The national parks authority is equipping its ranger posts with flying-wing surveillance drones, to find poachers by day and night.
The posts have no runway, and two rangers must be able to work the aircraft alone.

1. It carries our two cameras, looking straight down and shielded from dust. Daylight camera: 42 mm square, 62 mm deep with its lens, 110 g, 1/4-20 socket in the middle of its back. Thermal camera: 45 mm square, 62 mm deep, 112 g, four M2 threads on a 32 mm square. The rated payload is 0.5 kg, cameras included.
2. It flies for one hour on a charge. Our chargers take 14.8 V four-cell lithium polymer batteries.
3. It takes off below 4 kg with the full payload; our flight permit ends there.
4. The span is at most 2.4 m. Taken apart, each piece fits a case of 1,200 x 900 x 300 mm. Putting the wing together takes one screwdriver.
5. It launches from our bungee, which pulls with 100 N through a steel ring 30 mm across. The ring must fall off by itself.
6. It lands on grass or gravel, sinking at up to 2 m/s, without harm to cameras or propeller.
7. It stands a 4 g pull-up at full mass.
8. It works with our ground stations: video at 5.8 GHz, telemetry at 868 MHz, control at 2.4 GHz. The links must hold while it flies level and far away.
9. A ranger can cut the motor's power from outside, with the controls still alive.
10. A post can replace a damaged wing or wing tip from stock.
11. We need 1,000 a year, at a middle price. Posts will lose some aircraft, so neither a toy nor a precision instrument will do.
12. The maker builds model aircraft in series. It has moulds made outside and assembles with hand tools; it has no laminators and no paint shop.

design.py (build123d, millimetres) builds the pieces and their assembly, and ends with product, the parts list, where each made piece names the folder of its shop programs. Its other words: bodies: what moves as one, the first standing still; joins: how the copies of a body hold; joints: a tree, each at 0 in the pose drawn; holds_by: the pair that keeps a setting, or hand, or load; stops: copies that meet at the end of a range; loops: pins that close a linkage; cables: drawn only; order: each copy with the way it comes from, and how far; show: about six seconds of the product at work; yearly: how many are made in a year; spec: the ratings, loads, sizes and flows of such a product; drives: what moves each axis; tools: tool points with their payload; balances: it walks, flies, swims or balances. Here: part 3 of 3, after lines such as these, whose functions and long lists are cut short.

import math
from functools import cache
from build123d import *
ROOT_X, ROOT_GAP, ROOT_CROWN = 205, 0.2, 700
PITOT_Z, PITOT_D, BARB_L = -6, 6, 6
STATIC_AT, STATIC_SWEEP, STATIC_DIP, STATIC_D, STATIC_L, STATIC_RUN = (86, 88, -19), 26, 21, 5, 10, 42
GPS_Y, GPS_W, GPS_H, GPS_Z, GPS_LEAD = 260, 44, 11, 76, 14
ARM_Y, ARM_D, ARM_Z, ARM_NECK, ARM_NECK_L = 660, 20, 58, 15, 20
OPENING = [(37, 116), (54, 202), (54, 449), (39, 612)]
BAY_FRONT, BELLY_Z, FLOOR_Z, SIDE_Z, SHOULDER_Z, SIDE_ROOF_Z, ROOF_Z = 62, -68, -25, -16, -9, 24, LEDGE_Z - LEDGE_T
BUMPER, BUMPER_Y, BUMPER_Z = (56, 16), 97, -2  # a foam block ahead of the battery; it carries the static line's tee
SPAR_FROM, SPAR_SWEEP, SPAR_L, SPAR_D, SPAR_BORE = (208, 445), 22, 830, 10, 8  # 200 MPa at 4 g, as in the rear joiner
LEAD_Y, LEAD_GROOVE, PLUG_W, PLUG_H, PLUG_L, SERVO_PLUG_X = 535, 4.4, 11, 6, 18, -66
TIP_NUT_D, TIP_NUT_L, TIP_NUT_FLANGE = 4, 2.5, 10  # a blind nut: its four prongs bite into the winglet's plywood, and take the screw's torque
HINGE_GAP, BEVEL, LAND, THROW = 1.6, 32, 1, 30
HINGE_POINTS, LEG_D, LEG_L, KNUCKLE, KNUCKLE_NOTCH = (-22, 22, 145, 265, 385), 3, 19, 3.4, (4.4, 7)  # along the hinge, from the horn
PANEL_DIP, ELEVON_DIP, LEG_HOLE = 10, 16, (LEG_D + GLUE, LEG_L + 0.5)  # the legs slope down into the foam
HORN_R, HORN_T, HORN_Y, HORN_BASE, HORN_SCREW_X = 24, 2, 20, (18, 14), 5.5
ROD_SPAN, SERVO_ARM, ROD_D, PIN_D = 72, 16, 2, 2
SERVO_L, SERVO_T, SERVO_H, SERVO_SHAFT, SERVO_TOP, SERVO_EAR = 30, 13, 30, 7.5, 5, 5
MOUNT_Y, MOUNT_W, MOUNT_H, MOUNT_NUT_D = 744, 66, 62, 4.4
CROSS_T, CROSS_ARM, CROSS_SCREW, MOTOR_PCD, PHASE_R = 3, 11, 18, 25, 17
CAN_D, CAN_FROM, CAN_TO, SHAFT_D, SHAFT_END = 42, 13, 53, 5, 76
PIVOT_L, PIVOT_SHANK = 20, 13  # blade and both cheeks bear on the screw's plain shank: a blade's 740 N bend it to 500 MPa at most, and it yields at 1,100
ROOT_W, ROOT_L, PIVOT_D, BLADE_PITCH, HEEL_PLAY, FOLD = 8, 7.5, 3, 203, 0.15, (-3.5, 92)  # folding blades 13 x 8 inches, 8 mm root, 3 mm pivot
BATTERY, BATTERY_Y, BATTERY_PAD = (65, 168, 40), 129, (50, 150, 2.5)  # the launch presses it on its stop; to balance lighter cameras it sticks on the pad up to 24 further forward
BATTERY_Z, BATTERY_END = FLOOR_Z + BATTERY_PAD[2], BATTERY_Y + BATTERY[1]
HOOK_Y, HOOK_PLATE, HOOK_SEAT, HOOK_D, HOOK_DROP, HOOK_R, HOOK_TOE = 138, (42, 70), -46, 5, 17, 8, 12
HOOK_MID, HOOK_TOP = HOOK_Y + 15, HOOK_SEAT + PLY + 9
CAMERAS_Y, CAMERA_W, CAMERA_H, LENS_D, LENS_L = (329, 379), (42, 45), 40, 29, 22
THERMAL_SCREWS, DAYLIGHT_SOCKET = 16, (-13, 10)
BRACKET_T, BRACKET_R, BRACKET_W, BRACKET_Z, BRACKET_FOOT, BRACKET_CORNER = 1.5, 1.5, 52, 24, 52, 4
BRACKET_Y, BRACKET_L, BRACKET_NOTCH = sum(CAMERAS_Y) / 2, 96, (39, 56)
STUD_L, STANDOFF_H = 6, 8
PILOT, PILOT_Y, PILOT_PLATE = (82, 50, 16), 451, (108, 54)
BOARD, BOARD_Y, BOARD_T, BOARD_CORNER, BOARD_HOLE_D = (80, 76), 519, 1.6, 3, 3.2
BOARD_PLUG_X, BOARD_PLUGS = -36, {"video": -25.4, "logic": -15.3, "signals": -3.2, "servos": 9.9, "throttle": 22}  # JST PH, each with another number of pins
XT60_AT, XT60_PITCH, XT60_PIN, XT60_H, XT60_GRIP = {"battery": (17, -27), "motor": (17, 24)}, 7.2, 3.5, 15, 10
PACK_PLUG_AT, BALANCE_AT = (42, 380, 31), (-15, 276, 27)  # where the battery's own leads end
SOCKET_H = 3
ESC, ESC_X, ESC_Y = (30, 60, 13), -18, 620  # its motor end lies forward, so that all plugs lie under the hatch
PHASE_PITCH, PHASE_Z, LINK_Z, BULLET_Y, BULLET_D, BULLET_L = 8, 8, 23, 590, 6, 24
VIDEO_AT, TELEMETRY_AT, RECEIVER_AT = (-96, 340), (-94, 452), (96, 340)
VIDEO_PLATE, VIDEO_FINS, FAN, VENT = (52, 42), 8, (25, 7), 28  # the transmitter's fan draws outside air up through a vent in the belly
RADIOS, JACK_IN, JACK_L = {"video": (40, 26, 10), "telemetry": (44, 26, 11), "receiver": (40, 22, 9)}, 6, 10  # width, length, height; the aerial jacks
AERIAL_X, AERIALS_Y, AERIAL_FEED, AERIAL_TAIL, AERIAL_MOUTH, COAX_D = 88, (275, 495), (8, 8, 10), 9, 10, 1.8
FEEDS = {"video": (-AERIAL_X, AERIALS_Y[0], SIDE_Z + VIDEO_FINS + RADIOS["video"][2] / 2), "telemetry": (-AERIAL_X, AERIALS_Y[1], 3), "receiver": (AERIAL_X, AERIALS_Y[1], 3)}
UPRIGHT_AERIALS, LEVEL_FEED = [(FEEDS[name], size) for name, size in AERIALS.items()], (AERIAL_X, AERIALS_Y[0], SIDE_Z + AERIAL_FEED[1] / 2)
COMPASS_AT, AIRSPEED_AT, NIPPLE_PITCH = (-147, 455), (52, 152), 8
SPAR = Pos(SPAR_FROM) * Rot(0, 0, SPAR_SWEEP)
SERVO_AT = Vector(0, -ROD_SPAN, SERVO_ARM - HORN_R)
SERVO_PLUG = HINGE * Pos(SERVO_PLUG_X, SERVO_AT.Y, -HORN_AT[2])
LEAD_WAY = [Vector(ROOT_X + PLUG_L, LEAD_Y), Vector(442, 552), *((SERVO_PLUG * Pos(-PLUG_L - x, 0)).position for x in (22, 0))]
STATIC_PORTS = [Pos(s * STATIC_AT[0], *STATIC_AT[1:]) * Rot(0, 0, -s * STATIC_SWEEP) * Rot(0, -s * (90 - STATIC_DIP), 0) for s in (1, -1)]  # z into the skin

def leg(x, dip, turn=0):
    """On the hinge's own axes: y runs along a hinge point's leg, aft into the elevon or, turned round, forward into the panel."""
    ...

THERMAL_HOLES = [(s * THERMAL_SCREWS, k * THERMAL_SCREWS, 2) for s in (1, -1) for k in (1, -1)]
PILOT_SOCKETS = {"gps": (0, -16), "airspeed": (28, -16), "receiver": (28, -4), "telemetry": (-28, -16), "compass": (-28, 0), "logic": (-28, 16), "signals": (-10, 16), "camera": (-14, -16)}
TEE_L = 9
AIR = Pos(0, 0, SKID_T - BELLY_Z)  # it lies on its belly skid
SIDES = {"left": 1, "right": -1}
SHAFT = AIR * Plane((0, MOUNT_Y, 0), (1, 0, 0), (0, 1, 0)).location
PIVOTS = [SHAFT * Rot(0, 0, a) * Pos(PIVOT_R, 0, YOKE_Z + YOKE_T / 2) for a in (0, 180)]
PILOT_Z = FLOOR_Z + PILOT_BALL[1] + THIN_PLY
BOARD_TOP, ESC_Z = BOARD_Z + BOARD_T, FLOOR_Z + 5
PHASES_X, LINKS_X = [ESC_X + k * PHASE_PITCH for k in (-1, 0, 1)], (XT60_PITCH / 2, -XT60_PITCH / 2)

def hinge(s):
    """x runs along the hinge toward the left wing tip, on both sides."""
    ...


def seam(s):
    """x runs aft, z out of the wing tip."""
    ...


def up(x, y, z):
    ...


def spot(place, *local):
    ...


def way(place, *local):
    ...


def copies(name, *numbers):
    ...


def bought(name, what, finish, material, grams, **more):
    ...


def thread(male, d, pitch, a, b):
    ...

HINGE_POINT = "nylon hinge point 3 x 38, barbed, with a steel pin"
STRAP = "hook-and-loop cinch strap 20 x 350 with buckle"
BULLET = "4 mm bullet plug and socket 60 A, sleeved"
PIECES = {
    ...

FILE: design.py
    **bought("Hinge fork", HINGE_POINT, "white plastic", "PA6", 0.2),
    **bought("Hinge eye", HINGE_POINT, "white plastic", "PA6", 0.15),
    **bought("Battery", "lithium polymer flight battery 4S 14.8 V 10 Ah 10C, with XT60 lead of 120 mm and balance lead", "#27408b plastic", "ABS", 880),
    **bought("Battery plug", "XT60-F cable plug 60 A, female", "yellow plastic", "PA6", 3.5),
    **bought("Battery socket", "XT60-M cable plug 60 A, male", "yellow plastic", "PA6", 3.5),
    **bought("Balance plug", "JST XH plug, 5 pins", "white plastic", "PA6", 0.6),
    **bought("Battery pad", "hook-and-loop tape 50 x 150, both halves, self-adhesive", "black fabric", "fabric", 6),
    **bought("Inlet filter", "polyester filter fleece 44 x 28 x 6 with self-adhesive rim", "black fabric", "fabric", 0.3),
    **bought("Vent filter", "polyester filter fleece 36 x 36 x 6 with self-adhesive rim", "black fabric", "fabric", 0.3),
    **bought("Strap", STRAP, "black fabric", "fabric", 2.5),
    **bought("Strap tail", STRAP, "black fabric", "fabric", 3.5),
    **bought("Speed controller", "brushless speed controller 14.8 V 60 A with brake", "#b02020 plastic", "aluminium", 63),
    **bought("Autopilot", "autopilot flight controller board 5 V 2 W in its case, with gyroscopes, accelerometers and barometer", "dark grey plastic", "ABS", 38),
    **bought("Satellite receiver", "satellite receiver 5 V 0.3 W with patch aerial", "#e4e4e0 plastic", "ABS", 24),
    **bought("Compass", "compass module 5 V", "black plastic", "ABS", 3),
    **bought("Airspeed sensor", "differential pressure sensor 5 V, two ports", "dark grey plastic", "ABS", 5),
    **bought("Pitot tube", "nose pitot tube 6 mm with coned mouth and hose barb", "grey paint", "aluminium", 3),
    **bought("Static port", "flush static port 5 mm with hose barb", "white plastic", "PA6", 0.3),
    **bought("Hose tee", "hose tee 3 mm", "white plastic", "PA6", 0.2),
    **bought("Daylight window", "protective glass 37 x 1.5, coated", "clear", "glass", 4),
    **bought("Thermal window", "germanium window 37 x 1.5, carbon-coated", "black plastic", "glass", 8.6),
    **bought("Video transmitter", "video transmitter 12 V 5 W with heat sink, 25 mm fan, aerial jack and pulse-controlled camera switch", "aluminium", "aluminium", 40),
    **bought("Telemetry radio", "telemetry radio 5 V 0.5 W with aerial jack", "black plastic", "ABS", 17),
    **bought("Control receiver", "diversity control receiver 5 V 0.5 W with two aerial jacks", "black plastic", "ABS", 11),
    **bought("Video aerial", "sleeve dipole aerial 5.8 GHz with coaxial lead and plug", "black plastic", "ABS", 5),
    **bought("Telemetry aerial", "shortened T dipole aerial 868 MHz with coaxial lead and plug", "black plastic", "ABS", 5),
    **bought("Receiver aerial", "T dipole aerial 2.4 GHz with coaxial lead and plug", "black plastic", "ABS", 3),
    **bought("Daylight camera", "daylight video camera 12 V 2 W", "black paint", "aluminium", 110, threads=[thread(False, 6.35, 1.27, (0, 0, 0), (0, 0, -7))]),
    **bought("Thermal camera", "thermal camera core 12 V 1.5 W with 19 mm lens", "dark grey paint", "aluminium", 112, threads=[thread(False, 2, 0.4, (x, y, 0), (x, y, -7)) for x, y, _ in THERMAL_HOLES]),
    **bought("Camera screw", "camera screw 1/4-20 x 5/16", "stainless steel", "stainless steel 304", 4, threads=[thread(True, 6.35, 1.27, (0, 0, 0), (0, 0, -7.9))]),
    **bought("Damper", "hollow damping ball 10 x 10, silicone 30 Shore A, 0.4 N/mm", "blue rubber", "silicone", 0.4),
    **bought("Camera damper", "hollow damping ball 14 x 12, silicone 40 Shore A, 1.8 N/mm", "black rubber", "silicone", 1.1),
    **bought("Bump stop", "square rubber cord 9 x 9 x 40, CR 50 Shore A", "black rubber", "rubber", 4.5),
    **bought("Standoff", "hexagon spacer M3 x 8, male and female", "aluminium", "aluminium", 0.6, threads=[thread(True, 3, 0.5, (0, 0, 0), (0, 0, -STUD_L)), thread(False, 3, 0.5, (0, 0, STANDOFF_H), (0, 0, STANDOFF_H - STUD_L))]),
    **bought("Wing nut", "blind nut M4 x 6", "zinc steel", "steel", 1.6, threads=[thread(False, 4, 0.7, (0, 0, 1), (0, 0, -5))]),
    **bought("Mount nut", "blind nut M3 x 5", "zinc steel", "steel", 1.1, threads=[thread(False, 3, 0.5, (0, 0, 1), (0, 0, -4))]),
    **bought("Winglet nut", "four-pronged blind nut M3 x 3.5, flange 10", "zinc steel", "steel", 0.7, threads=[thread(False, 3, 0.5, (0, 0, 1), (0, 0, -TIP_NUT_L))]),
    **bought("Pivot screw", f"socket cap screw M3 x {PIVOT_L}, class 12.9, with a plain shank of {PIVOT_SHANK}", "blackened steel", "steel", 1.5,
             threads=[thread(True, PIVOT_D, 0.5, (0, 0, -PIVOT_SHANK), (0, 0, -PIVOT_L))]),
    # Every XT60 that gives current is female, and every one that takes it male: the board's two can't be swapped
    **bought("Power socket", "XT60-M board socket 60 A, male", "yellow plastic", "PA6", 3.5),
    **bought("Power plug", "XT60-F cable plug 60 A, female", "yellow plastic", "PA6", 3.5),
    **bought("Motor socket", "XT60-F board socket 60 A, female", "yellow plastic", "PA6", 3.5),
    **bought("Motor plug", "XT60-M cable plug 60 A, male", "yellow plastic", "PA6", 3.5),
    **bought("Arming socket", "arming switch socket 60 A, 4 mm contacts", "black plastic", "PA6", 9),
    **bought("Arming plug", "arming switch link plug 60 A", "dark grey plastic", "PA6", 5),
    **bought("Phase plug", BULLET, "black rubber", "brass", 2.5),
    **bought("Arming lead plug", BULLET, "red rubber", "brass", 2.5),
    **{k: v for place in ("Root", "Servo") for half in ("socket", "plug") for k, v in bought(f"{place} {half}", f"keyed 3-pin {half} 2.54 mm 3 A", "black plastic", "PA6", 1).items()},
    **{name: {"bought": size} for name, size in {
        "Magnet": "MAGNET 10x3", "Wing screw": "ISO7045 M4x10", "Winglet screw": "ISO7045 M3x6", "Horn screw": "TAPPING 2.2x6.5",
        "Clevis clip": "DIN6799 1.5", "Mount screw": "ISO4762 M3x10", "Motor screw": "ISO10642 M3x8", "Bearing outer ring": "BEARING 685", "Bearing inner ring": "BEARING 685",
        "Shaft clip": "DIN6799 3.2", "Hub washer": "ISO7089 M8", "Hub nut": "ISO4032 M8", "Pivot nut": "ISO10511 M3",
        "Spinner screw": "ISO4762 M3x8", "Hook nut": "ISO4035 M5", "Hook lock nut": "ISO7040 M5", "Hook washer": "ISO7089 M5", "Rod nut": "ISO4032 M2",
        "Stud nut": "ISO4032 M3", "Board screw": "ISO7045 M3x6", "Core screw": "ISO7045 M2x6"}.items()},
}

ABOVE, BELOW, AFT, AHEAD = [0, 0, 1], [0, 0, -1], [0, 1, 0], [0, -1, 0]
AERIAL_COPIES = ["Video aerial-1", "Telemetry aerial-1", *copies("Receiver aerial", 1, 2)]


def put(what, way_in=ABOVE, travel=60, **more):
    return {"put": [what] if isinstance(what, str) else what, "from": way_in, "travel": travel, **more}


def group(name, *steps):
    return {"group": name, "steps": list(steps)}


def hinge_points(part, n):
    count = len(HINGE_POINTS)
    return copies(f"Hinge {part}", *range((n - 1) * count + 1, n * count + 1))


def wing_steps(side, n):
    s, hand, pair = SIDES[side], side.capitalize(), (2 * n - 1, 2 * n)
    out, tip = [s, 0, 0], way(seam(s), 0, 0, 1)
    inward = [-v for v in tip]
    return [
        group(f"{side} root", put(f"Root rib-{n + 2}"), put([f"Front wing sleeve-{n}", f"Rear wing sleeve-{n}", f"Wing tongue-{n}", f"Root plug-{n}"], out, 260),
              put([f"Spar rib-{n}", f"Front buffer-{n}", f"Rear buffer-{n}"], out, 30), put(f"Spar-{n}", way(Rot(0, 0, s * SPAR_SWEEP), s, 0, 0), 200)),
        group(f"{side} flap", put(f"{hand} elevon-1"), put([f"Stiffener-{n}", f"Horn-{n}"], BELOW, 30), put(f"Horn plate-{n}", ABOVE, 30), put(copies("Horn screw", *pair), BELOW, 30),
              put(hinge_points("fork", n) + hinge_points("eye", n), way(hinge(s) * leg(0, ELEVON_DIP), 0, -1, 0), 30)),
        group(f"{side} link", put(f"Pushrod-{n}"), *(put(f"{name}-{k}", way(hinge(s), 0, end, 0), 20) for name in ("Rod nut", "Clevis") for k, end in zip(pair, (-1, 1)))),
        group(f"{side} tip plate", put(f"Winglet nut plate-{n}"), put(copies("Winglet nut", *pair), tip, 20)),
        group(f"{side} tip", put(f"{hand} winglet-1"), put(f"@{side} tip plate", inward, 30)),
        group(f"{side} wing", put(f"{hand} panel-1"), put(f"@{side} root", BELOW), put(f"Servo socket-{n}", BELOW), put(f"{hand} cover-1", BELOW),
              put([f"Servo case-{n}", f"Servo arm-{n}"], BELOW), {"put": [f"Servo plug-{n}"], "path": [way(hinge(s), 8 * s, 0, 0), [0, 0, -30]]},
              put(f"Servo cover-{n}", BELOW), {"put": [f"@{side} flap"], "path": [way(hinge(s) * leg(0, PANEL_DIP, 180), 0, 3 - LEG_L, 0), [0, 20, 0], [0, 0, 60]]}, put(f"@{side} link", BELOW, 30),
              put(copies("Clevis pin", *pair), way(hinge(s), s, 0, 0), 10), put(copies("Clevis clip", *pair), BELOW, 10),
              put(f"Winglet plate-{n}", tip, 30), put(f"@{side} tip", tip, 40), put(copies("Winglet screw", *pair), inward, 40)),
        put(f"@{side} wing", out, 260), put(f"Wing screw-{n}", BELOW, 40)]


ORDER = [
    put("Lower shell-1"), put("Belly skid-1", BELOW), put(["Inlet filter-1", "Vent filter-1"], BELOW),
    group("hook", put("Launch hook-1"), *map(put, ("Hook nut-1", "Hook washer-1", "Hook plate-1", "Hook washer-2", "Hook lock nut-1"))), put("@hook", BELOW),
    group("windows", put("Window plate-1"), put(["Daylight window-1", "Thermal window-1"], BELOW)), put("@windows", ABOVE, 120),
    group("cameras", put("Camera bracket-1"), put(["Daylight camera-1", "Thermal camera-1"], BELOW), put(["Camera screw-1", *copies("Core screw", 1, 2, 3, 4)])),
    group("tray", put("Battery tray-1"), put(["Battery stop-1", "Battery pad-1", *copies("Camera damper", 1, 2, 3, 4), *copies("Bump stop", 1, 2)]), {"put": copies("Strap", 1, 2), "in_place": "threaded"}, put("@cameras")),
    put("@tray", ABOVE, 120),
    group("board", put("Power board-1"), put(["Power socket-1", "Motor socket-1"])),
    group("deck", put("Deck-1"), put([*copies("Damper", 1, 2, 3, 4), *copies("Standoff", 1, 2, 3, 4), "Speed controller-1"]), put(copies("Stud nut", 1, 2, 3, 4), BELOW),
          put("Autopilot plate-1"), put("@board"), put(copies("Board screw", 1, 2, 3, 4)), put("Autopilot-1")),
    put("@deck", ABOVE, 100), put("Transmitter plate-1"),
    put(["Video transmitter-1", "Telemetry radio-1", "Control receiver-1", "Compass-1", "Airspeed sensor-1", "Hose tee-1", *AERIAL_COPIES]),
    put("Pitot tube-1", AHEAD, 80), *(put(f"Static port-{n}", way(port, 0, 0, -1), 30) for n, port in enumerate(STATIC_PORTS, 1)),
    group("sleeves", put(["Front body sleeve-1", "Rear body sleeve-1"]), put("Root rib-1", [1, 0, 0]), put("Root rib-2", [-1, 0, 0]), put("Root socket-1", [1, 0, 0]), put("Root socket-2", [-1, 0, 0])),
    put("@sleeves"),
    *(step for n in (1, 2) for step in (group(f"nut plate {n}", put(f"Nut plate-{n}"), put(f"Wing nut-{n}")), put(f"@nut plate {n}"))),
    # The motor is bought whole; its parts go together here as they do at its maker's
    group("motor", put(["Motor stator-1", "Motor winding-1"]), put(["Bearing outer ring-1", "Bearing inner ring-1"], AHEAD), put(["Bearing outer ring-2", "Bearing inner ring-2"], AFT),
          put("Motor bell-1", AFT), put("Shaft clip-1", [-1, 0, 0], 30), put("Cross plate-1", AHEAD), put(copies("Motor screw", 1, 2, 3, 4), AHEAD)),
    group("mount", put("Motor mount-1"), put(copies("Mount nut", 1, 2, 3, 4), AHEAD), put("@motor", AFT), put(copies("Mount screw", 1, 2, 3, 4), AFT)),
    put("@mount", ABOVE, 100),
    group("top", put("Upper shell-1"), put(copies("Magnet", 1, 2))), put("@top", ABOVE, 120),
    put("Arming socket-1"), put(["Power plug-1", "Motor plug-1", "Battery socket-1", *copies("Phase plug", 1, 2, 3), *copies("Arming lead plug", 1, 2)], ABOVE, 100),
    put(["Front joiner-1", "Rear joiner-1"], [1, 0, 0], 660),
    *wing_steps("left", 1), *wing_steps("right", 2),
    put("Battery-1", ABOVE, 140), {"put": copies("Strap tail", 1, 2), "in_place": "tied"}, put("Balance plug-1", ABOVE, 100),
    {"put": ["Battery plug-1"], "path": [[0, -10, 0], [0, 0, 100]]},
    group("hatch", put("Hatch-1"), put(["Hatch tongue-1", *copies("Magnet", 3, 4)], BELOW), put("Hatch tab-1", AFT, 20), put("Satellite receiver-1")),
    {"put": ["@hatch"], "turn": {"at": spot(up(0, OPENING[0][1], 68)), "axis": [1, 0, 0], "angle": 8}, "path": [[0, 14, 0], [0, 0, 100]]},
    put("Collet-1", AFT), put("Backplate-1", AFT),
    group("blades", put("Yoke-1"), *(step for n, place in enumerate(PIVOTS, 1) for step in (
        put(f"Blade-{n}", way(place, 1, 0, 0), 30), put(f"Pivot screw-{n}", way(place, 0, 1, 0), 30), put(f"Pivot nut-{n}", way(place, 0, -1, 0), 30)))),
    put("@blades", AFT), put("Hub washer-1", AFT), put("Hub nut-1", AFT), put("Spinner-1", AFT), put("Spinner screw-1", AFT), put("Arming plug-1"),
]

# Films, filters and the battery's pad are self-adhesive. Radios, sensors, autopilot, controller, servos and their sockets stick on double-sided tape
GLUED = {
    "Lower shell-1": ["Upper shell-1", "Belly skid-1", "Battery tray-1", "Hook plate-1", "Deck-1", "Motor mount-1", "Front body sleeve-1", "Rear body sleeve-1", *copies("Root rib", 1, 2),
                      *copies("Nut plate", 1, 2), *copies("Root socket", 1, 2), *copies("Static port", 1, 2), "Hose tee-1", "Window plate-1", "Transmitter plate-1",
                      "Telemetry radio-1", "Control receiver-1", "Compass-1", "Airspeed sensor-1", "Pitot tube-1", "Inlet filter-1", "Vent filter-1", *AERIAL_COPIES],
    "Upper shell-1": ["Motor mount-1", "Front body sleeve-1", "Rear body sleeve-1", *copies("Root rib", 1, 2), *copies("Nut plate", 1, 2), *copies("Magnet", 1, 2), "Arming socket-1"],
    "Hatch-1": ["Hatch tongue-1", "Hatch tab-1", *copies("Magnet", 3, 4), "Satellite receiver-1"],
    "Battery tray-1": ["Battery stop-1", "Battery pad-1", *copies("Strap", 1, 2), *copies("Bump stop", 1, 2)], "Deck-1": ["Speed controller-1"], "Autopilot plate-1": ["Autopilot-1"],
    "Window plate-1": ["Daylight window-1", "Thermal window-1"], "Transmitter plate-1": ["Video transmitter-1"],
    "Motor mount-1": copies("Mount nut", 1, 2, 3, 4), "Nut plate-1": ["Wing nut-1"], "Nut plate-2": ["Wing nut-2"],
}

for n, hand in enumerate(("Left", "Right"), 1):
    GLUED |= {
        f"{hand} panel-1": [f"{hand} cover-1", f"Root rib-{n + 2}", *hinge_points("fork", n), *(f"{name}-{n}" for name in (
            "Winglet plate", "Front wing sleeve", "Rear wing sleeve", "Spar", "Spar rib", "Root plug", "Servo socket", "Servo case"))],
        f"{hand} cover-1": [f"Servo cover-{n}", f"Spar-{n}", f"Spar rib-{n}", f"Root rib-{n + 2}", f"Wing tongue-{n}"],
        f"{hand} elevon-1": [f"Stiffener-{n}", f"Horn plate-{n}", *hinge_points("eye", n)],
        f"Winglet nut plate-{n}": [f"{hand} winglet-1", *copies("Winglet nut", 2 * n - 1, 2 * n)],
        f"Root rib-{n}": ["Front body sleeve-1", "Rear body sleeve-1", f"Nut plate-{n}"], f"Root rib-{n + 2}": [f"Front wing sleeve-{n}", f"Rear wing sleeve-{n}", f"Wing tongue-{n}", f"Spar-{n}"],
        f"Spar rib-{n}": [f"Front wing sleeve-{n}", f"Rear wing sleeve-{n}", f"Spar-{n}"], **{f"{place} wing sleeve-{n}": [f"{place} buffer-{n}"] for place in ("Front", "Rear")}}
JOINS = [[a, b, "glue"] for a, others in GLUED.items() for b in others] + [
    *([f"{a}-{n}", b, "snap"] for n in range(1, 5) for a, b in (
        ("Clevis clip", f"Clevis pin-{n}"), ("Damper", "Deck-1"), ("Damper", "Autopilot plate-1"), ("Camera damper", "Battery tray-1"), ("Camera damper", "Camera bracket-1"))),
    *(join for n in (1, 2) for join in (
        [f"Magnet-{n}", f"Magnet-{n + 2}", "magnet"], [f"Strap-{n}", "Battery-1", "tie"],
        [f"Bearing outer ring-{n}", "Motor stator-1", "press"], [f"Bearing inner ring-{n}", "Motor bell-1", "press"],
        *([f"{place} plug-{n}", f"{place} socket-{n}", "press"] for place in ("Root", "Servo")))),
    *([f"{place} socket-1", "Power board-1", "solder"] for place in ("Power", "Motor")),
    *([f"{place} plug-1", f"{place} socket-1", "press"] for place in ("Arming", "Battery", "Power", "Motor")), ["Collet-1", "Motor bell-1", "clamp"], ["Shaft clip-1", "Motor bell-1", "snap"]]


def cable(d, finish, *corners):
    """A cable on the airframe, along straight runs with bends of 3.2 diameters between them."""
    points = [Vector(c) for c in corners]
    ways = [(b - a).normalized() for a, b in zip(points, points[1:])]
    through = [(points[0], ways[0])]
    for corner, u, v in zip(points[1:], ways, ways[1:]):
        back = max(3.2 * d * math.tan(math.radians(u.get_angle(v)) / 2), d)
        through += [(corner - u * back, u), (corner + v * back, v)]
    through.append((points[-1], ways[-1]))
    return {"d": d, "finish": finish, "through": [["airframe", spot(AIR, *p), [round(c, 4) for c in u]] for p, u in through]}


def servo_lead(spread, *corners):
    """Three cores of 22 AWG, one above the other: signal, 6 V and return. spread: 1 where they leave the board's pins side by side."""
    return [cable(1.3, f"{colour} rubber", *((x, y + k * spread, z + k * (z > BOARD_TOP)) for x, y, z in corners)) for k, colour in ((-1.4, "orange"), (0, "red"), (1.4, "brown"))]


def at_board(name, z=BOARD_TOP, along=0):
    return BOARD_PLUG_X, BOARD_Y + BOARD_PLUGS[name] + along, z


def at_pilot(name, z=PILOT_Z + PILOT[2] + SOCKET_H):
    return PILOT_SOCKETS[name][0], PILOT_Y + PILOT_SOCKETS[name][1], z


def at_plug(name, pole, z=BOARD_TOP + XT60_H + XT60_GRIP):
    return XT60_AT[name][0] - pole * XT60_PITCH / 2, BOARD_Y + XT60_AT[name][1], z


def at_radio(place, name, beyond=0, along=0):
    w, _, high = RADIOS[name]
    return place[0] - math.copysign(w / 2 + SOCKET_H + beyond, place[0]), place[1] + along, SIDE_Z + high / 2 + VIDEO_FINS * (name == "video")


def at_jack(place, name, end):
    w, length, _ = RADIOS[name]
    return place[0] + math.copysign(w / 2 - JACK_IN, place[0]), place[1] + end * (length / 2 + JACK_L), at_radio(place, name)[2]


def upright_coax(place, name, end):
    """From a radio's jack along the side bay, up to the feed's height, and square into its aerial."""
    (x, y, z), (feed_x, feed_y, feed_z) = at_jack(place, name, end), FEEDS[name]
    corners = [(x, feed_y, high) for high in sorted({z, feed_z})]
    return cable(COAX_D, BLACK, (x, y, z), *corners, (feed_x + math.copysign(AERIAL_TAIL, x), feed_y, feed_z))


def level_coax():
    (x, y, z), (feed_x, feed_y, feed_z) = at_jack(RECEIVER_AT, "receiver", -1), LEVEL_FEED
    turn = (y + feed_y + AERIAL_TAIL) / 2
    return cable(COAX_D, BLACK, (x, y, z), (x, turn, z), (feed_x, turn, feed_z), (feed_x, feed_y + AERIAL_TAIL, feed_z))


def to_video(along):
    return at_radio(VIDEO_AT, "video", 13, along), at_radio(VIDEO_AT, "video", 0, along)


def to_nipple(side):
    x = AIRSPEED_AT[0] + side * NIPPLE_PITCH / 2
    return (x, AIRSPEED_AT[1] - 34, FLOOR_Z + 5), (x, AIRSPEED_AT[1] - 12 - BARB_L, FLOOR_Z + 5)


RED, BLACK, GREY, HOSE = "red rubber", "black rubber", "grey rubber", "clear"
ESC_IN, ESC_OUT, ARM_IN = ESC_Y + ESC[1] / 2, ESC_Y - ESC[1] / 2, ARM_Z - ARM_NECK_L
BATTERY_OUT, BATTERY_TOP = BATTERY_END - 8, BATTERY_Z + BATTERY[2]
DAY_OUT = (DAYLIGHT_SOCKET[0], CAMERAS_Y[0] + DAYLIGHT_SOCKET[1])
PHASES = list(zip(PHASES_X, (-4.6, 0, 4.6), (RED, BLACK, "blue rubber")))  # x at the controller and at the motor
POLES_X = [(PACK_PLUG_AT[0] - pole * XT60_PITCH / 2, pole, finish) for pole, finish in ((1, RED), (-1, BLACK))]
_, PACK_Y, PACK_Z = PACK_PLUG_AT
TURN_Y = BULLET_Y - 13.5  # the heavy leads turn behind the rear sleeve
# Rails
#   14.8 V, 48 A peak on a full battery: its own XT60 lead, a 12 AWG extension, the board's shunts, its motor fuses (60 A), XT60, arming plug between two 4 mm plugs,
#     60 A controller, three 12 AWG phases with 4 mm plugs, motor.
#   6 V, 3 A: the board's servo converter, through one forked lead, the root plugs and the servos' own plugs to the two servos (1.2 A each, stalled).
#   5 V, 3 A: the board's logic converter, to the autopilot, which feeds both radios, satellite receiver, compass and airspeed sensor.
#   12 V, 1 A: the board's video converter, to the video transmitter and its fan; it feeds both cameras and takes their signals.
# Like every flight battery, this one has no cut-off of its own, which would kill the controls: the autopilot watches volts and amperes and flies home,
# and the charger watches each cell through the balance lead.
# The shunts lie ahead of every load, so that the autopilot counts all that leaves the battery.
# Each converter has a 3 A fuse of its own, between the shunts and the motor's fuses, so that a short in the drive leaves the controls alive.
# Each radio reaches its aerial by a coaxial lead; the receiver has two.
# Three of the autopilot's pulse outputs go to the board, and on to the servos and the controller; the fourth works the transmitter's camera switch.
# The controller brakes the motor and needs no encoder; each servo has its own potentiometer. Pulling the arming plug cuts the motor and leaves servos and autopilot alive.
CABLES = [
    *(cable(4, finish, (x - 24, BATTERY_OUT, BATTERY_TOP), (x - 24, BATTERY_OUT, PACK_Z), (x, 345, PACK_Z), (x, PACK_Y - XT60_GRIP, PACK_Z)) for x, _, finish in POLES_X),
    *(cable(4, finish, (x, PACK_Y + XT60_H, PACK_Z), (x, 435, PACK_Z), at_plug("battery", pole, LINK_Z + 2), at_plug("battery", pole)) for x, pole, finish in POLES_X),
    cable(2.5, GREY, (BALANCE_AT[0], BATTERY_OUT, BATTERY_TOP), (BALANCE_AT[0], BATTERY_OUT, BALANCE_AT[2]), BALANCE_AT),
    cable(4, RED, at_plug("motor", 1), at_plug("motor", 1, LINK_Z), (LINKS_X[0], TURN_Y, LINK_Z), (LINKS_X[0], BULLET_Y, LINK_Z)),
    *(cable(4, RED, (x, BULLET_Y + BULLET_L, LINK_Z), (x, ARM_Y, LINK_Z), (x, ARM_Y, ARM_IN)) for x in LINKS_X),
    cable(4, RED, (LINKS_X[1], BULLET_Y, LINK_Z), (LINKS_X[1], TURN_Y, LINK_Z), (16, TURN_Y, ESC_Z), (16, ESC_IN + 14, ESC_Z), (ESC_X + 6, ESC_IN + 14, ESC_Z), (ESC_X + 6, ESC_IN, ESC_Z)),
    cable(4, BLACK, at_plug("motor", -1), at_plug("motor", -1, LINK_Z), (23, TURN_Y, LINK_Z), (23, TURN_Y, ESC_Z), (23, ESC_IN + 21, ESC_Z), (ESC_X - 2, ESC_IN + 21, ESC_Z), (ESC_X - 2, ESC_IN, ESC_Z)),
    *(cable(4, finish, (x, ESC_OUT, ESC_Z), (x, TURN_Y, ESC_Z), (x, TURN_Y, PHASE_Z), (x, BULLET_Y, PHASE_Z)) for x, _, finish in PHASES),
    *(cable(4, finish, (x, BULLET_Y + BULLET_L, PHASE_Z), (x, ESC_IN + 20, PHASE_Z), (end, MOUNT_Y - 18, -PHASE_R), (end, MOUNT_Y + CROSS_T, -PHASE_R)) for x, end, finish in PHASES),
    cable(2, GREY, at_board("throttle"), at_board("throttle", 10), (ESC_X - 16, ESC_IN + 9, 10), (ESC_X - 11, ESC_IN + 9, ESC_Z), (ESC_X - 11, ESC_IN, ESC_Z)),
    *servo_lead(1, at_board("servos", along=-3), at_board("servos", 0, -3), (32, at_board("servos", 0, -3)[1], 0), (46, LEAD_Y, 0), (ROOT_X - PLUG_L, LEAD_Y, 0)),
    *servo_lead(1, at_board("servos", along=3), at_board("servos", 0, 3), (-60, LEAD_Y, 0), (PLUG_L - ROOT_X, LEAD_Y, 0)),
    *(core for s in SIDES.values() for way_along in (LEAD_WAY, [(SERVO_PLUG * Pos(x, 0)).position for x in (PLUG_L, -SERVO_PLUG_X - SERVO_TOP - SERVO_H)])
      for core in servo_lead(0, *((s * p.X, p.Y, 0) for p in way_along))),
    cable(2.5, GREY, at_board("logic"), at_board("logic", 20), at_pilot("logic", 20), at_pilot("logic")),
    cable(2, GREY, at_board("signals"), at_board("signals", 14), at_pilot("signals", 14), at_pilot("signals")),
    cable(2, RED, at_board("video"), at_board("video", 2), (-60, 482, 2), (-60, 460, 22), (-60, 380, 22), *to_video(6)),
    cable(2, GREY, at_pilot("camera"), at_pilot("camera", 16), (-44, 412, 16), (-50, 375, 16), *to_video(2)),
    cable(2, "yellow rubber", (0, CAMERAS_Y[1], BRACKET_Z + SOCKET_H), (0, CAMERAS_Y[1], 36), (-40, VIDEO_AT[1] + 2, 36), *to_video(-2)),
    cable(2, "yellow rubber", (*DAY_OUT, BRACKET_Z + SOCKET_H), (*DAY_OUT, 36), (-40, VIDEO_AT[1] - 8, 36), *to_video(-6)),
    cable(3, BLACK, (0, GPS_Y + GPS_LEAD, GPS_Z), (0, GPS_Y + GPS_LEAD, 50), (-30, 306, 50), (26, 345, 50), (-16, 395, 50), at_pilot("gps", 36), at_pilot("gps")),
    cable(2.5, GREY, at_pilot("telemetry"), at_pilot("telemetry", 15), (-56, 444, 15), at_radio(TELEMETRY_AT, "telemetry", 10), at_radio(TELEMETRY_AT, "telemetry")),
    cable(2, GREY, at_pilot("compass"), at_pilot("compass", 14), (-50, 462, 14), (-70, 462, 9), (*COMPASS_AT, 9), (*COMPASS_AT, SHOULDER_Z + 5)),
    cable(2, GREY, at_pilot("receiver"), at_pilot("receiver", 14), (62, 430, 14), (62, 370, 14), at_radio(RECEIVER_AT, "receiver", 12), at_radio(RECEIVER_AT, "receiver")),
    cable(2, GREY, at_pilot("airspeed"), at_pilot("airspeed", 14), (50, 405, 14), (50, 240, 4), (AIRSPEED_AT[0], 190, FLOOR_Z + 5), (AIRSPEED_AT[0], AIRSPEED_AT[1] + 12 + SOCKET_H, FLOOR_Z + 5)),
    upright_coax(VIDEO_AT, "video", -1), upright_coax(TELEMETRY_AT, "telemetry", 1), upright_coax(RECEIVER_AT, "receiver", 1), level_coax(),
    # The pitot's hose, and the static line: both flanks' ports are joined, so that sideslip cancels
    cable(4, HOSE, (0, BAY_FRONT + BARB_L, PITOT_Z), (0, 82, PITOT_Z), (44, 82, -12), *to_nipple(1)),
    *(cable(4, HOSE, spot(port, 0, 0, STATIC_L + BARB_L), spot(port, 0, 0, STATIC_RUN), (s * 32, BUMPER_Y, 0), (s * TEE_L, BUMPER_Y, 0)) for s, port in zip(SIDES.values(), STATIC_PORTS)),
    cable(4, HOSE, (0, BUMPER_Y, TEE_L), (0, BUMPER_Y, 23), (41, 108, 20), *to_nipple(-1)),
]

LEVER = HORN_R / SERVO_ARM
product = {
    "name": "Flying-wing surveillance drone",
    "yearly": 1000,
    "pieces": PIECES,
    "bodies": {
        "airframe": ["Lower shell-1"],
        "propeller": ["Motor bell-1", *copies("Bearing inner ring", 1, 2), "Shaft clip-1", "Collet-1", "Backplate-1", "Yoke-1", "Hub washer-1", "Hub nut-1",
                      *copies("Pivot screw", 1, 2), *copies("Pivot nut", 1, 2), "Spinner-1", "Spinner screw-1"],
        "blade 1": ["Blade-1"], "blade 2": ["Blade-2"],
        **{k: v for n, side in enumerate(SIDES, 1) for k, v in {
            f"{side} elevon": [f"{side.capitalize()} elevon-1", f"Stiffener-{n}", f"Horn-{n}", f"Horn plate-{n}", *copies("Horn screw", 2 * n - 1, 2 * n), *hinge_points("eye", n)],
            f"{side} servo arm": [f"Servo arm-{n}"],
            f"{side} rod": [f"Pushrod-{n}", *(copy for name in ("Clevis", "Clevis pin", "Clevis clip", "Rod nut") for copy in copies(name, 2 * n - 1, 2 * n))]}.items()}},
    "joins": JOINS,
    "joints": [
        {"name": "propeller", "type": "hinge", "on": "airframe", "moves": "propeller", "at": spot(SHAFT, 0, 0, CAN_FROM), "axis": AFT},
        *({"name": f"fold {n}", "type": "hinge", "on": "propeller", "moves": f"blade {n}", "at": spot(place), "axis": way(place, 0, -1, 0), "range": list(FOLD), "holds_by": "load"}
          for n, place in enumerate(PIVOTS, 1)),
        *(joint for n, (side, s) in enumerate(SIDES.items(), 1) for joint in (
            {"name": f"{side} elevon", "type": "hinge", "on": "airframe", "moves": f"{side} elevon", "at": spot(hinge(s), s * HINGE_POINTS[2], 0, 0), "axis": way(hinge(s), 1, 0, 0),
             "range": [-THROW, THROW]},
            {"name": f"{side} servo", "type": "hinge", "on": "airframe", "moves": f"{side} servo arm", "at": spot(hinge(s), *SERVO_AT), "axis": way(hinge(s), 1, 0, 0)},
            {"name": f"{side} rod", "type": "hinge", "on": f"{side} servo arm", "moves": f"{side} rod", "at": spot(hinge(s), 0, -ROD_SPAN, -HORN_R), "axis": way(hinge(s), 1, 0, 0)}))],
    "loops": [{"between": [f"{side} rod", f"{side} elevon"], "at": spot(hinge(s), 0, 0, -HORN_R), "axis": way(hinge(s), 1, 0, 0)} for side, s in SIDES.items()],
    "stops": [{"joint": f"fold {n}", "at": at, "between": [f"Blade-{n}", "Yoke-1"]} for n in (1, 2) for at in FOLD],
    "drives": [
        {"joint": "propeller", "by": ["Motor stator-1", "Motor bell-1"], "rated": 0.49, "peak": 0.68, "speed": 54000},  # 14.7 mN m/A at 35 and 48 A, less 1.8 A idle; 9,000 rpm
        *({"joint": f"{side} elevon", "by": [f"Servo case-{n}", f"Servo arm-{n}"], "rated": round(0.2 * LEVER, 2), "peak": round(0.45 * LEVER, 2), "speed": round(400 / LEVER)}
          for n, side in enumerate(SIDES, 1))],
    "tools": [{"on": "Camera bracket-1", "at": spot(up(0, BRACKET_Y, BRACKET_Z)), "payload_kg": 0.5}],  # the bracket's rated load, its two cameras included
    "cables": CABLES,
    "order": ORDER,
    "show": [
        {"move": {"fold 1": 85, "fold 2": 85}, "seconds": 0.7},
        {"move": {"fold 1": 0, "fold 2": 0, "propeller": 540}, "seconds": 1.1},
        {"move": {"left elevon": THROW, "right elevon": THROW, "propeller": 1620}, "seconds": 1, "steady": True},
        {"move": {"left elevon": -THROW, "right elevon": THROW, "propeller": 2700}, "seconds": 1, "steady": True},
        {"move": {"left elevon": THROW, "right elevon": -THROW, "propeller": 3780}, "seconds": 1, "steady": True},
        {"move": {"left elevon": 0, "right elevon": 0, "propeller": 4860}, "seconds": 1, "steady": True}],
    "balances": True,
    "spec": {
        "grams": 3000,
        "size": [2120, None, None], "volts": 14.8, "watts": 110, "run_hours": 1,
        "loads": [
            {"on": "Launch hook-1", "newtons": 100, "way": AHEAD, "at": spot(up(0, HOOK_Y + 2, HOOK_TOP - HOOK_DROP - 3))},  # the bungee, three times the weight
            {"on": "Spar-1", "newtons": 51, "way": ABOVE, "at": spot(AIR * SPAR, 400, 0, 0)}]},  # one panel's lift at 4 g
}
